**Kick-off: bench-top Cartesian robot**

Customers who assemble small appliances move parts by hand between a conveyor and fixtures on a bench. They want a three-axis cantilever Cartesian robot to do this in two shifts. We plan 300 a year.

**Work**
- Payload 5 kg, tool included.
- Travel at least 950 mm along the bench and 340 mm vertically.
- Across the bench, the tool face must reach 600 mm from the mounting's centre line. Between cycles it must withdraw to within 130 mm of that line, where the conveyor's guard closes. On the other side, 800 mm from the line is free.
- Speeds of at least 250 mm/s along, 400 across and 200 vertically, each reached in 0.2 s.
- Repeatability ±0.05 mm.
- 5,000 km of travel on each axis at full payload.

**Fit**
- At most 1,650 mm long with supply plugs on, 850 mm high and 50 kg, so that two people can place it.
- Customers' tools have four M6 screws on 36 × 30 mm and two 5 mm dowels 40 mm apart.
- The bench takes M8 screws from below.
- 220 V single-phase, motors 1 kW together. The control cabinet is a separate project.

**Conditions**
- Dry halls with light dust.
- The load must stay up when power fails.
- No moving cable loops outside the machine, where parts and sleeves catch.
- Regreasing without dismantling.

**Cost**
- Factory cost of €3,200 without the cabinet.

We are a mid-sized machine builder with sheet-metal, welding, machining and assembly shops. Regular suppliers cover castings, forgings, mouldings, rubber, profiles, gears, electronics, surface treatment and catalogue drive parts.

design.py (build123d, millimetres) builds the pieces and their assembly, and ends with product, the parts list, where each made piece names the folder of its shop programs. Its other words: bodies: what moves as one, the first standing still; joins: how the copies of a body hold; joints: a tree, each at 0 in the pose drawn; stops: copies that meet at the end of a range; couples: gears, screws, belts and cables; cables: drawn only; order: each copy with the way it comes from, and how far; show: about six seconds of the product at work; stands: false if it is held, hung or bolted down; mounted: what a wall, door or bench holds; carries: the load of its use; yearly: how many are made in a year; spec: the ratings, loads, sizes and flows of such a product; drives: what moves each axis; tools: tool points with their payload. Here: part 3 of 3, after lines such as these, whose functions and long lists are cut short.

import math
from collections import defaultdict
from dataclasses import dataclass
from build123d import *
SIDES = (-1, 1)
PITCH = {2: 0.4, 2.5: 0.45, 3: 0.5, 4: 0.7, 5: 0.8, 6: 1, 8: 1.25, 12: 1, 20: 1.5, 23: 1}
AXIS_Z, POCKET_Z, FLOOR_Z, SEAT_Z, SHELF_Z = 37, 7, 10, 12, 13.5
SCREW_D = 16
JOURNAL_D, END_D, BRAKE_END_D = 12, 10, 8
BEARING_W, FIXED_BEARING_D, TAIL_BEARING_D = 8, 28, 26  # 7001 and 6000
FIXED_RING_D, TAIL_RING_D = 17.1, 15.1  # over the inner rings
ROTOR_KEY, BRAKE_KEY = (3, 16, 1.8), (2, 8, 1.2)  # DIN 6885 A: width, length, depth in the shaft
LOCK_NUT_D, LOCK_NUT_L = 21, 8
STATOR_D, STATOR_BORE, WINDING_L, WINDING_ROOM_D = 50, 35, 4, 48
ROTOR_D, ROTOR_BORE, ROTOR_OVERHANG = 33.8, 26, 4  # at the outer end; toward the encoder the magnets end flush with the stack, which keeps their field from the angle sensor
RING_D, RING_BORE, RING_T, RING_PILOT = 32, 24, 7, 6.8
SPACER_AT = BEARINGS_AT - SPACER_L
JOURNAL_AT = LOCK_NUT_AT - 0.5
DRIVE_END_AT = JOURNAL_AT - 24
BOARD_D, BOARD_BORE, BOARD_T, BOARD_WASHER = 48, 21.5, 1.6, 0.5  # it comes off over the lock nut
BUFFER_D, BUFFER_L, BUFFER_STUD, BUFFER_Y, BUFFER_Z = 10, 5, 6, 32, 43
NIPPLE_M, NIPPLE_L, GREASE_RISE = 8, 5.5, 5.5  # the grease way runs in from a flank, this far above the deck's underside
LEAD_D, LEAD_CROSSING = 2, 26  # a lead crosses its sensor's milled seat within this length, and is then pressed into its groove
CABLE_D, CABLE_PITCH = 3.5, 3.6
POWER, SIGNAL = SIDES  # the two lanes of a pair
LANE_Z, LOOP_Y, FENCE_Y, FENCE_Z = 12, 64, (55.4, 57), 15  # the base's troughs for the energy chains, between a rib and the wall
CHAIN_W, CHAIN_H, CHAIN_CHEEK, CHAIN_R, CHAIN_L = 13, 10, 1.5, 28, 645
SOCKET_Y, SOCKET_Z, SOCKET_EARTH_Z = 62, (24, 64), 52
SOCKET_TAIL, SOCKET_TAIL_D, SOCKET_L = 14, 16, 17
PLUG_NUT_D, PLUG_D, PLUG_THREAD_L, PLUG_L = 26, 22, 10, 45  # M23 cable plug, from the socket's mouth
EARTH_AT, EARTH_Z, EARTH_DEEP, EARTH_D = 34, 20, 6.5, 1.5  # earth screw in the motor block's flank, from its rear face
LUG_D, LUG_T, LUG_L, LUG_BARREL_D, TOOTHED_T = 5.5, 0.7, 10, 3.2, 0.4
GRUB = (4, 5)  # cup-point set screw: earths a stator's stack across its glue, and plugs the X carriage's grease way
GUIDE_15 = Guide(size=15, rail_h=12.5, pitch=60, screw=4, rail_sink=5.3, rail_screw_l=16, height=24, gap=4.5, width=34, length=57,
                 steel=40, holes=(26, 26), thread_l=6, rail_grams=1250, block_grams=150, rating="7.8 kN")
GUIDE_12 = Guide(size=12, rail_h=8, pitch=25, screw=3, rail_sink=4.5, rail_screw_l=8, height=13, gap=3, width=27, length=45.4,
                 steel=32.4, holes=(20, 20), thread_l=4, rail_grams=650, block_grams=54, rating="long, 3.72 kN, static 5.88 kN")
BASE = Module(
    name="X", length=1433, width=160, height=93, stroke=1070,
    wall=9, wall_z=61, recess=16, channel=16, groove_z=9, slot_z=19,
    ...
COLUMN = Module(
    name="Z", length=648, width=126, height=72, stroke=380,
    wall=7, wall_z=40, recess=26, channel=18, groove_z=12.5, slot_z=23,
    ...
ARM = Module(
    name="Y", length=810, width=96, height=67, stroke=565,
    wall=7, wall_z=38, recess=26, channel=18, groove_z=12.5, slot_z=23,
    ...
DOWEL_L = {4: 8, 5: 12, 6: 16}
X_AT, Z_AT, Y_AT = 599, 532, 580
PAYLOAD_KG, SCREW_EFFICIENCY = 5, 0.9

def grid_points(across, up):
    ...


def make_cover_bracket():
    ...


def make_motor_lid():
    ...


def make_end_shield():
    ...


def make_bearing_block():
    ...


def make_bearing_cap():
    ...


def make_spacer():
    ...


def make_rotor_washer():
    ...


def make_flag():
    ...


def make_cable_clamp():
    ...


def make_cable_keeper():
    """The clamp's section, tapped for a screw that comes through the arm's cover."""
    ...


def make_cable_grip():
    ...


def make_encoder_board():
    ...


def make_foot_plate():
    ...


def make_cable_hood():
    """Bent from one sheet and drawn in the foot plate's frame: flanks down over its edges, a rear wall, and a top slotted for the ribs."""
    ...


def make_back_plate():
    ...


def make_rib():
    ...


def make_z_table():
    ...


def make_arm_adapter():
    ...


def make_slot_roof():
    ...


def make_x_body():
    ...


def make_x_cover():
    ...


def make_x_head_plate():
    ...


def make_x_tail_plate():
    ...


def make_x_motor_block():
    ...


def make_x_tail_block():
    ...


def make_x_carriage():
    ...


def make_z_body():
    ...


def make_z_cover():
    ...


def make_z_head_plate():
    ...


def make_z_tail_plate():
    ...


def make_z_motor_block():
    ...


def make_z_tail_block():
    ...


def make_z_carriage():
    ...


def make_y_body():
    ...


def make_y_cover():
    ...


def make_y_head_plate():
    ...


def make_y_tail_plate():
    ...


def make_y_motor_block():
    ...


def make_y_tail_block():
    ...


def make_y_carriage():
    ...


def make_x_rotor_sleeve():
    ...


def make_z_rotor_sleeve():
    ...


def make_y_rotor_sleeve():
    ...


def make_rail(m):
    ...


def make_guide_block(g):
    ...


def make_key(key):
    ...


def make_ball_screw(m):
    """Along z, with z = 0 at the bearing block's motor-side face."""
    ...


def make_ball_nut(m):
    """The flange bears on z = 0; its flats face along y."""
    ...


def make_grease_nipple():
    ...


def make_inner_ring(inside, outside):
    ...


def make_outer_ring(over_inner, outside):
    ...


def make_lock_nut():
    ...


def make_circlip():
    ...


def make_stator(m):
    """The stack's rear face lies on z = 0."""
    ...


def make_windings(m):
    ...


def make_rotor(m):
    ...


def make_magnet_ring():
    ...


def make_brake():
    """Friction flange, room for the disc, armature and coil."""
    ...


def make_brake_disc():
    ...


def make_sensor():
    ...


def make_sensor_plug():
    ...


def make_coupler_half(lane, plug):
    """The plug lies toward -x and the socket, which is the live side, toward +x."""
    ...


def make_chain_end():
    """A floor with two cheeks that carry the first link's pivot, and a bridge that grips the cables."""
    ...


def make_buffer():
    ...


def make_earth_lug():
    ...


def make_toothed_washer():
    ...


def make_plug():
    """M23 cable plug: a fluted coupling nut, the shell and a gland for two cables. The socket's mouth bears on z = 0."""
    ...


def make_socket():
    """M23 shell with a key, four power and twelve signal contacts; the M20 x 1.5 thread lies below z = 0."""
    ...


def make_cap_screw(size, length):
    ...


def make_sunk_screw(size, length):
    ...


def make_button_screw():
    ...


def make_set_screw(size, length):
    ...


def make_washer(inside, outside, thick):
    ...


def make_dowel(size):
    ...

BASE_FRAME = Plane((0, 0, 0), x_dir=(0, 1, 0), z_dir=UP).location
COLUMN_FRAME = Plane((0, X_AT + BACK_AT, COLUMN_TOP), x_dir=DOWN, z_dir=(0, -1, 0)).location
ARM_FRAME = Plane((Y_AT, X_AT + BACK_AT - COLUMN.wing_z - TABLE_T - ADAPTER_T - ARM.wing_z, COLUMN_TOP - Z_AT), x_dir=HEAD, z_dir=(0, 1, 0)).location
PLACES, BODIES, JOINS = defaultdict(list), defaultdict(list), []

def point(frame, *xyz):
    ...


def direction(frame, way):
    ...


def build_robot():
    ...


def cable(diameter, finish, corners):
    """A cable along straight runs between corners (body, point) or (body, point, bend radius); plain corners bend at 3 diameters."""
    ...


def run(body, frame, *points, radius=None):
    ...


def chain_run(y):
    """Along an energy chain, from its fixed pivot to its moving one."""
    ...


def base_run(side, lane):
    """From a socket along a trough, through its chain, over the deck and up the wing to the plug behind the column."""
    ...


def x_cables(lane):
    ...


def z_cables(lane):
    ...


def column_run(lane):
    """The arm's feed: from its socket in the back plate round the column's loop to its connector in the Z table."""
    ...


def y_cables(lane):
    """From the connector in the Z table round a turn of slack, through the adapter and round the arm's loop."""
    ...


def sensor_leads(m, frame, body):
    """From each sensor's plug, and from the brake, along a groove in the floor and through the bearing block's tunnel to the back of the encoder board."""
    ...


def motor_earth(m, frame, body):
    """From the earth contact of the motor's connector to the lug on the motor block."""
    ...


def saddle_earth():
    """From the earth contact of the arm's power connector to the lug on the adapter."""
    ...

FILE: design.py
def socket_earth():
    x = BASE.length - BASE.tail_t - TOOTHED_T - LUG_BARREL_D / 2
    return run("base", BASE_FRAME, (x, -SOCKET_Y, SOCKET_EARTH_Z - LUG_L), (x, -SOCKET_Y, SOCKET_Z[0] + SOCKET_TAIL_D / 2))


def all_cables():
    modules = ((BASE, BASE_FRAME, "base"), (COLUMN, COLUMN_FRAME, "column"), (ARM, ARM_FRAME, "arm"))
    feeds = [way for lane in (POWER, SIGNAL) for way in (*x_cables(lane), base_run(-1, lane), *z_cables(lane), base_run(1, lane), column_run(lane), *y_cables(lane))]
    earths = [socket_earth(), saddle_earth(), *[motor_earth(*module) for module in modules]]
    return ([cable(CABLE_D, "black rubber", way) for way in feeds]
            + [cable(EARTH_D, "green and yellow plastic", wire) for wire in earths]
            + [cable(LEAD_D, "dark grey plastic", lead) for module in modules for lead in sensor_leads(*module)]
            + [cable(CHAIN_H, "black plastic", chain_run(s * LOOP_Y)) for s in SIDES])


def placed(name, piece):
    return [place * piece for place in PLACES[name]]


ORDER = build_robot()

if __name__ == "__main__":
    assembly = Compound(children=[
        *placed("X body", make_x_body()),  # X body
        *placed("X cover", make_x_cover()),  # X cover
        *placed("X head plate", make_x_head_plate()),  # X head plate
        *placed("X tail plate", make_x_tail_plate()),  # X tail plate
        *placed("X motor block", make_x_motor_block()),  # X motor block
        *placed("X tail block", make_x_tail_block()),  # X tail block
        *placed("X carriage", make_x_carriage()),  # X carriage
        *placed("Z body", make_z_body()),  # Z body
        *placed("Z cover", make_z_cover()),  # Z cover
        *placed("Z head plate", make_z_head_plate()),  # Z head plate
        *placed("Z tail plate", make_z_tail_plate()),  # Z tail plate
        *placed("Z motor block", make_z_motor_block()),  # Z motor block
        *placed("Z tail block", make_z_tail_block()),  # Z tail block
        *placed("Z carriage", make_z_carriage()),  # Z carriage
        *placed("Y body", make_y_body()),  # Y body
        *placed("Y cover", make_y_cover()),  # Y cover
        *placed("Y head plate", make_y_head_plate()),  # Y head plate
        *placed("Y tail plate", make_y_tail_plate()),  # Y tail plate
        *placed("Y motor block", make_y_motor_block()),  # Y motor block
        *placed("Y tail block", make_y_tail_block()),  # Y tail block
        *placed("Y carriage", make_y_carriage()),  # Y carriage
        *placed("Bearing block", make_bearing_block()),  # Bearing block
        *placed("Bearing cap", make_bearing_cap()),  # Bearing cap
        *placed("Spacer", make_spacer()),  # Spacer
        *placed("X rotor sleeve", make_x_rotor_sleeve()),  # X rotor sleeve
        *placed("Z rotor sleeve", make_z_rotor_sleeve()),  # Z rotor sleeve
        *placed("Y rotor sleeve", make_y_rotor_sleeve()),  # Y rotor sleeve
        *placed("Motor lid", make_motor_lid()),  # Motor lid
        *placed("End shield", make_end_shield()),  # End shield
        *placed("Encoder board", make_encoder_board()),  # Encoder board
        *placed("Flag", make_flag()),  # Flag
        *placed("Cover bracket", make_cover_bracket()),  # Cover bracket
        *placed("Foot plate", make_foot_plate()),  # Foot plate
        *placed("Back plate", make_back_plate()),  # Back plate
        *placed("Rib", make_rib()),  # Rib
        *placed("Z table", make_z_table()),  # Z table
        *placed("Arm adapter", make_arm_adapter()),  # Arm adapter
        *placed("Cable hood", make_cable_hood()),  # Cable hood
        *placed("Slot roof", make_slot_roof()),  # Slot roof
        *placed("X rail", make_rail(BASE)),  # X rail
        *placed("X ball screw", make_ball_screw(BASE)),  # X ball screw
        *placed("X ball nut", make_ball_nut(BASE)),  # X ball nut
        *placed("Z rail", make_rail(COLUMN)),  # Z rail
        *placed("Z ball screw", make_ball_screw(COLUMN)),  # Z ball screw
        *placed("Z ball nut", make_ball_nut(COLUMN)),  # Z ball nut
        *placed("Y rail", make_rail(ARM)),  # Y rail
        *placed("Y ball screw", make_ball_screw(ARM)),  # Y ball screw
        *placed("Y ball nut", make_ball_nut(ARM)),  # Y ball nut
        *placed("Guide block 15", make_guide_block(GUIDE_15)),  # Guide block 15
        *placed("Guide block 12", make_guide_block(GUIDE_12)),  # Guide block 12
        *placed("Stator 400 W", make_stator(BASE)),  # Stator 400 W
        *placed("Windings 400 W", make_windings(BASE)),  # Windings 400 W
        *placed("Rotor 400 W", make_rotor(BASE)),  # Rotor 400 W
        *placed("Stator 200 W", make_stator(ARM)),  # Stator 200 W
        *placed("Windings 200 W", make_windings(ARM)),  # Windings 200 W
        *placed("Rotor 200 W", make_rotor(ARM)),  # Rotor 200 W
        *placed("Fixed bearing outer ring", make_outer_ring(FIXED_RING_D, FIXED_BEARING_D)),  # Fixed bearing outer ring
        *placed("Fixed bearing inner ring", make_inner_ring(JOURNAL_D, FIXED_RING_D)),  # Fixed bearing inner ring
        *placed("Tail bearing outer ring", make_outer_ring(TAIL_RING_D, TAIL_BEARING_D)),  # Tail bearing outer ring
        *placed("Tail bearing inner ring", make_inner_ring(END_D, TAIL_RING_D)),  # Tail bearing inner ring
        *placed("Rotor key", make_key(ROTOR_KEY)),  # Rotor key
        *placed("Brake key", make_key(BRAKE_KEY)),  # Brake key
        *placed("Rotor washer", make_rotor_washer()),  # Rotor washer
        *placed("Board washer", make_washer(2.7, 6, BOARD_WASHER)),  # Board washer
        *placed("Encoder ring", make_magnet_ring()),  # Encoder ring
        *placed("Lock nut", make_lock_nut()),  # Lock nut
        *placed("Set screw", make_set_screw(3, 4)),  # Set screw
        *placed("Grub screw", make_set_screw(*GRUB)),  # Grub screw
        *placed("Circlip", make_circlip()),  # Circlip
        *placed("Brake", make_brake()),  # Brake
        *placed("Brake disc", make_brake_disc()),  # Brake disc
        *placed("Sensor", make_sensor()),  # Sensor
        *placed("Sensor plug", make_sensor_plug()),  # Sensor plug
        *placed("Buffer", make_buffer()),  # Buffer
        *placed("Grease nipple", make_grease_nipple()),  # Grease nipple
        *placed("Cable clamp", make_cable_clamp()),  # Cable clamp
        *placed("Cable keeper", make_cable_keeper()),  # Cable keeper
        *placed("Earth lug", make_earth_lug()),  # Earth lug
        *placed("Toothed washer", make_toothed_washer()),  # Toothed washer
        *placed("Cable grip", make_cable_grip()),  # Cable grip
        *placed("Chain end", make_chain_end()),  # Chain end
        *placed("Power socket", make_coupler_half(POWER, plug=False)),  # Power socket
        *placed("Power plug", make_coupler_half(POWER, plug=True)),  # Power plug
        *placed("Signal socket", make_coupler_half(SIGNAL, plug=False)),  # Signal socket
        *placed("Signal plug", make_coupler_half(SIGNAL, plug=True)),  # Signal plug
        *placed("Plug", make_plug()),  # Plug
        *placed("Socket", make_socket()),  # Socket
        *placed("Column socket", make_socket()),  # Column socket
        *placed("Dowel 4", make_dowel(4)),  # Dowel 4
        *placed("Dowel 5", make_dowel(5)),  # Dowel 5
        *placed("Dowel 6", make_dowel(6)),  # Dowel 6
        *placed("Button screw M3x6", make_button_screw()),  # Button screw M3x6
        *placed("Cap screw M2x5", make_cap_screw(2, 5)),  # Cap screw M2x5
        *placed("Cap screw M2.5x6", make_cap_screw(2.5, 6)),  # Cap screw M2.5x6
        *placed("Cap screw M3x8", make_cap_screw(3, 8)),  # Cap screw M3x8
        *placed("Cap screw M3x12", make_cap_screw(3, 12)),  # Cap screw M3x12
        *placed("Cap screw M3x20", make_cap_screw(3, 20)),  # Cap screw M3x20
        *placed("Cap screw M3x25", make_cap_screw(3, 25)),  # Cap screw M3x25
        *placed("Cap screw M4x12", make_cap_screw(4, 12)),  # Cap screw M4x12
        *placed("Cap screw M4x16", make_cap_screw(4, 16)),  # Cap screw M4x16
        *placed("Cap screw M4x25", make_cap_screw(4, 25)),  # Cap screw M4x25
        *placed("Cap screw M4x40", make_cap_screw(4, 40)),  # Cap screw M4x40
        *placed("Cap screw M4x45", make_cap_screw(4, 45)),  # Cap screw M4x45
        *placed("Cap screw M5x12", make_cap_screw(5, 12)),  # Cap screw M5x12
        *placed("Cap screw M5x20", make_cap_screw(5, 20)),  # Cap screw M5x20
        *placed("Cap screw M6x16", make_cap_screw(6, 16)),  # Cap screw M6x16
        *placed("Cap screw M6x20", make_cap_screw(6, 20)),  # Cap screw M6x20
        *placed("Cap screw M6x25", make_cap_screw(6, 25)),  # Cap screw M6x25
        *placed("Cap screw M8x20", make_cap_screw(8, 20)),  # Cap screw M8x20
        *placed("Sunk screw M3x8", make_sunk_screw(3, 8)),  # Sunk screw M3x8
        *placed("Sunk screw M3x10", make_sunk_screw(3, 10)),  # Sunk screw M3x10
        *placed("Sunk screw M3x12", make_sunk_screw(3, 12)),  # Sunk screw M3x12
    ])


# ---------------------------------------------------------------- product

def made(name, material="aluminium 6061-T6", finish="natural anodised aluminium"):
    return {name: {"folder": name.lower().replace(" ", "_"), "material": material, "finish": finish}}


def bought(name, sold_as, material, finish, grams, *threads, **more):
    return {name: {"bought": sold_as, "material": material, "finish": finish, "grams": grams, **({"threads": list(threads)} if threads else {}), **more}}


def thread(male, size, start, end):
    return {"male": male, "d": size, "pitch": PITCH[size], "from": list(start), "to": list(end)}


def module_pieces(m):
    g, n = m.guide, m.name
    screw = f"ball screw and nut {SCREW_D} x {m.lead}, C7, thread {m.thread_l} long, ends machined"
    motor = f"frameless servo motor {STATOR_D} x {m.stack}, 220 V {m.watts} W, {m.torque[0]} N m, 3000 rpm"
    pieces = made(f"{n} body", "aluminium 6063-T6") | made(f"{n} cover", "aluminium 6063-T6")
    for piece in ("head plate", "tail plate", "motor block", "tail block", "carriage"):
        pieces |= made(f"{n} {piece}")
    return (pieces | made(f"{n} rotor sleeve", "stainless steel 303", "stainless steel")
            | bought(f"{n} rail", f"profile rail {g.size}, {m.rail_l} long", "bearing steel", "ground steel", round(g.rail_grams * m.rail_l / 1000))
            | bought(f"Guide block {g.size}", f"profile rail carriage {g.size}, recirculating balls, built-in lubricant reservoir, {g.rating}", "bearing steel", "ground steel", g.block_grams,
                     *[thread(False, g.screw, (x, y, g.height), (x, y, g.height - g.thread_l)) for x, y in grid_points(*g.holes)])
            | bought(f"{n} ball screw", screw, "bearing steel", "bright steel", round(1.45 * m.thread_l + 50),
                     thread(True, JOURNAL_D, (0, 0, JOURNAL_AT), (0, 0, SPACER_AT + 2)), thread(False, 4, (0, 0, DRIVE_END_AT), (0, 0, DRIVE_END_AT + 12)))
            | bought(f"{n} ball nut", screw, "bearing steel", "grey steel", 241)
            | bought(f"Stator {m.watts} W", motor, "laminated silicon steel", "steel", 6.5 * m.stack)
            | bought(f"Windings {m.watts} W", motor, "copper, potted", "black plastic", 22)
            | bought(f"Rotor {m.watts} W", motor, "steel ring with neodymium magnets", "blackened steel", round(2.7 * (m.stack + ROTOR_OVERHANG))))


def fasteners():
    standards = {"Cap screw": ("ISO4762", "zinc steel"), "Sunk screw": ("ISO10642", "blackened steel"), "Button screw": ("ISO7380", "zinc steel")}
    kinds = {name: name.rpartition(" ") for name in PLACES}
    screws = {name: {"bought": f"{standards[kind][0]} {size}", "finish": standards[kind][1]} for name, (kind, _, size) in kinds.items() if kind in standards}
    return screws | {f"Dowel {size}": {"bought": f"ISO2338 {size}x{length}"} for size, length in DOWEL_L.items()}


def axis_joints(m, frame, on, moves, holds_screw, at, way):
    """The slide and its screw. way: 1 if the carriage goes toward the module's tail as the joint's value rises."""
    centre = point(frame, at, 0, AXIS_Z)
    along = way if holds_screw == on else -way
    return [{"name": m.name, "type": "slide", "on": on, "moves": moves, "at": centre, "axis": direction(frame, (along, 0, 0)), "range": sorted(way * (end - at) for end in m.travel)},
            {"name": f"{m.name} screw", "type": "hinge", "on": holds_screw, "moves": f"{m.name} spindle", "at": point(frame, m.block_at, 0, AXIS_Z), "axis": direction(frame, (-way, 0, 0))}]


def axis_stops(m, copy, at, way):
    """The carriage's buffers meet the bearing block and the tail block."""
    pairs = ([f"Buffer-{4 * copy - 3}", f"Bearing block-{copy}"], [f"Buffer-{4 * copy}", f"{m.name} tail block-1"])
    return [{"joint": m.name, "at": way * (end - at), "between": pair} for end, pair in zip(m.travel, pairs)]


def axis_couple(m):
    return {"follows": f"{m.name} screw", "drive": m.name, "ratio": 360 / m.lead, "between": [f"{m.name} ball screw-1", f"{m.name} ball nut-1"], "unit": True}


def axis_drive(m, copy):
    rated, peak = (round(2 * math.pi * SCREW_EFFICIENCY * torque * 1000 / m.lead) for torque in m.torque)
    return {"joint": m.name, "by": [f"Stator {m.watts} W-{copy}", f"Rotor {m.watts} W-{copy}"], "rated": rated, "peak": peak, "speed": m.speed, "brake": m is COLUMN}


FIXED_BEARING = "angular contact ball bearing 7001, 12 x 28 x 8, sealed, matched pair"
TAIL_BEARING = "deep groove ball bearing 6000 2RS, 10 x 26 x 8, sealed"
BRAKE = "thin spring-applied brake 1.3 N m, 24 V 9 W, bore 8, 56 x 14.5, with friction flange"
SENSOR = "flat inductive proximity sensor 20 x 8 x 4, 24 V 10 mA, NPN, 1.5 mm, with plug-in lead"
SOCKET, SOCKET_THREAD = "M23 hybrid panel connector, 4 x 630 V 16 A and 12 x 60 V 2 A, M20x1.5", thread(True, 20, (0, 0, 0), (0, 0, -9))
POWER_COUPLER = "latched wire-to-wire connector pair, 4 ways, 300 V 8.5 A, keyed, adhesive base"
SIGNAL_COUPLER = "latched wire-to-wire connector pair, 12 ways, 50 V 1 A, keyed, adhesive base"
CHAIN = f"end bracket with strain relief, two to an openable energy chain {CHAIN_W} x {CHAIN_H}, inside 10 x 7, radius {CHAIN_R}, {CHAIN_L} long"

product = {
    "name": "XYZ cantilever Cartesian robot",
    "yearly": 300,
    "pieces": (
        module_pieces(BASE) | module_pieces(COLUMN) | module_pieces(ARM)
        | made("Bearing block") | made("Motor lid") | made("Cover bracket") | made("Cable clamp", "aluminium 6063-T6") | made("Cable grip", "rubber NBR", "black rubber")
        | made("End shield") | made("Cable keeper", "aluminium 6063-T6") | made("Foot plate") | made("Back plate") | made("Rib") | made("Z table") | made("Arm adapter")
        | made("Cable hood", "aluminium 5754-H22") | made("Slot roof", "aluminium 5754-H22")
        | made("Bearing cap", "steel C45", "blackened steel") | made("Spacer", "steel C45", "blackened steel") | made("Rotor washer", "steel C45", "blackened steel")
        | made("Flag", "steel DC01", "zinc steel") | made("Encoder board", "FR4", "green")
        | bought("Fixed bearing outer ring", FIXED_BEARING, "bearing steel", "ground steel", 15)
        | bought("Fixed bearing inner ring", FIXED_BEARING, "bearing steel", "ground steel", 7)
        | bought("Tail bearing outer ring", TAIL_BEARING, "bearing steel", "ground steel", 13)
        | bought("Tail bearing inner ring", TAIL_BEARING, "bearing steel", "ground steel", 6)
        | {"Board washer": {"bought": "NYLON M2.5"}}
        | bought("Lock nut", "bearing lock nut M12x1 with set screw hole", "steel C45", "blackened steel", 13,
                 thread(False, JOURNAL_D, (0, 0, 0), (0, 0, LOCK_NUT_L)), thread(False, 3, (LOCK_NUT_D / 2, 0, LOCK_NUT_L / 2), (JOURNAL_D / 2, 0, LOCK_NUT_L / 2)))
        | bought("Set screw", "set screw M3x4 with brass tip", "steel", "blackened steel", 0.2, thread(True, 3, (0, 0, 0), (0, 0, -4)))
        | bought("Circlip", "shaft circlip DIN 471 10 x 1, groove 9.6 x 1.1", "spring steel", "blackened spring steel", 0.4, flexible=True)
        | bought("Rotor key", "parallel key DIN6885 A 3 x 3 x 16, steel C45", "steel C45", "bright steel", 1.1)
        | bought("Brake key", "parallel key DIN6885 A 2 x 2 x 8, steel C45", "steel C45", "bright steel", 0.2)
        | bought("Encoder ring", f"ring magnet {RING_D} x {RING_BORE} x {RING_T}, magnetised across its diameter, N45SH", "neodymium", "nickel", 18)
        | bought("Brake", BRAKE, "mild steel S235", "zinc steel", 165) | bought("Brake disc", BRAKE, "steel hub, disc with linings", "black linings", 20)
        | bought("Sensor", SENSOR, "PBT-GF30", "black plastic", 1.5) | bought("Sensor plug", SENSOR, "PBT-GF30", "dark grey plastic", 0.3)  # limits NC, home NO
        | bought("Buffer", "polyurethane stop buffer 10 x 5 on a steel stud M4", "polyurethane on steel", "black plastic", 1.5, thread(True, 4, (0, 0, 0), (0, 0, -BUFFER_STUD)))
        | bought("Grease nipple", "grease nipple M8, DIN 71412 A, straight", "steel", "zinc steel", 4, thread(True, NIPPLE_M, (0, 0, 0), (0, 0, -NIPPLE_L)))
        | bought("Grub screw", "set screw M4x5 with cup point, ISO 4029", "steel", "zinc steel", 0.4, thread(True, GRUB[0], (0, 0, 0), (0, 0, -GRUB[1])))
        | bought("Earth lug", "bare ring terminal 0.5 mm2, M3", "tinned copper", "tin", 0.4)
        | bought("Toothed washer", "toothed lock washer DIN 6798 A 3.2", "spring steel", "zinc steel", 0.056)
        | bought("Chain end", CHAIN, "PA6-GF30", "black plastic", 2.5)

        | bought("Power socket", POWER_COUPLER, "PA6 V0", "white plastic", 1) | bought("Power plug", POWER_COUPLER, "PA6 V0", "white plastic", 1.3)
        | bought("Signal socket", SIGNAL_COUPLER, "PA6 V0", "white plastic", 1) | bought("Signal plug", SIGNAL_COUPLER, "PA6 V0", "white plastic", 1.3)
        | bought("Plug", "M23 hybrid cable connector with gland, 4 x 630 V 16 A and 12 x 60 V 2 A, socket contacts", "brass", "nickel", 85, thread(False, 23, (0, 0, -PLUG_THREAD_L), (0, 0, 0)))
        | bought("Socket", SOCKET, "brass", "nickel", 45, SOCKET_THREAD)
        | bought("Column socket", f"{SOCKET}, pin contacts", "brass", "nickel", 45, SOCKET_THREAD, thread(True, 23, (0, 0, SOCKET_L), (0, 0, 5)))
        | fasteners()),
    "bodies": dict(BODIES),
    "joins": JOINS,
    # Ranges run from buffer to buffer; the limit sensors end the working stroke 5 to 7 mm short of each
    "joints": (axis_joints(BASE, BASE_FRAME, "base", "column", "base", X_AT, 1)
               + axis_joints(COLUMN, COLUMN_FRAME, "column", "saddle", "column", Z_AT, -1)
               + axis_joints(ARM, ARM_FRAME, "saddle", "arm", "arm", Y_AT, 1)),
    "stops": axis_stops(BASE, 1, X_AT, 1) + axis_stops(COLUMN, 2, Z_AT, -1) + axis_stops(ARM, 3, Y_AT, 1),
    "couples": [axis_couple(m) for m in (BASE, COLUMN, ARM)],
    "drives": [axis_drive(BASE, 1), axis_drive(COLUMN, 2), axis_drive(ARM, 1)],  # what the motors can give; drives X and Z are set to at most 0.7 N m, which spares the arm's guide blocks
    "tools": [{"on": "Y tail plate-1", "at": point(ARM_FRAME, ARM.length, 0, AXIS_Z), "payload_kg": PAYLOAD_KG}],  # the tool's screws hold in the tail block behind this plate
    # The cabinet (220 V, 2 kVA, 10 A breaker, 30 mA type B residual current device) holds three servo drives, the controller, a fused 24 V supply and the safety relay;
    #        it reaches each axis by its socket in the base.
    # Rails: motor phases, 220 V from each drive, 2.8 A rated and 8.4 A peak on X and Z, 1.4 A and 4.2 A on Y; each drive's I2t limit guards its motor, and drives X and Z are set to at most 0.7 N m, about 1.5 A;
    #        5 V 0.2 A from each drive for its encoder board; 24 V 1 A from the supply for nine sensors (10 mA each) and the brake (0.4 A).
    # Motors: drive X, Z or Y, socket, power cable (U, V, W and earth, 0.34 mm2 FEP, screened), the motor's connector, windings.
    #        The column plugs to the base by two M23 plugs behind its back plate, and the arm to the column by two connectors in the Z table.
    # Earth: each earth core runs from the motor's connector to a lug on the motor block, whose cup-point screw bites into the stack; further lugs earth the sockets' plate
    #        and the saddle, and the back plate's sockets the bracket. Joint faces and threads are masked from anodising and the covers countersunk after it, which bonds the other pieces to these.
    # Encoders: absolute within a turn, 14 bits, zeroed to the rotor's poles on the test bench, so that drive Z holds the load before its brake opens;
    #        board, signal cable (12 x 0.05 mm2, screened; SSI clock and data as RS-422 pairs), socket, the drive's feedback input.
    #        A four-line TVS array at the board's signal socket guards both pairs.
    # Sensors: plug at the sensor, three-core lead, keyed socket on the encoder board, signal cable, the drive's two limit inputs and home input.
    # Brake: two cores of its own in the Z signal cable, plus through the safety relay and minus through drive Z's brake output; keyed socket on the Z encoder board, lead, coil.
    #        A 36 V suppressor on the board takes the coil's current down within a few milliseconds.
    # The cabinet's two-channel stop button, or a mains failure, stops the axes under power and drops the brake; the safety relay cuts all torque 0.2 s later (stop category 1).
    "cables": all_cables(),  # each bend rolls at half its carriage's speed
    # Each module is cabled before its cover goes on. The leads are plugged into the board on the loose drive, while the tunnel is open from below.
    "order": ORDER,  # every screw takes medium thread locker
    "show": [{"move": {"X": -300, "Z": 200, "Y": -380}, "seconds": 1.2},
             {"move": {"Z": 0}, "seconds": 0.8},
             {"move": {"X": 100, "Z": 360, "Y": 100}, "seconds": 1.5},
             {"move": {"X": 500, "Z": 100, "Y": -300}, "seconds": 1.4},
             {"move": {"X": 0, "Z": 0, "Y": 0}, "seconds": 1.7}],
    "carries": [{"on": ["Y tail block-1"], "newtons": round(9.81 * PAYLOAD_KG)}],
    "stands": False,
    "mounted": ["X body-1"],
    "spec": {"grams": 46000,
             "volts": 220, "watts": BASE.watts + COLUMN.watts + ARM.watts,
             "mates": [["Y tail block-1", "M6"], ["X body-1", "M8"]]},
}
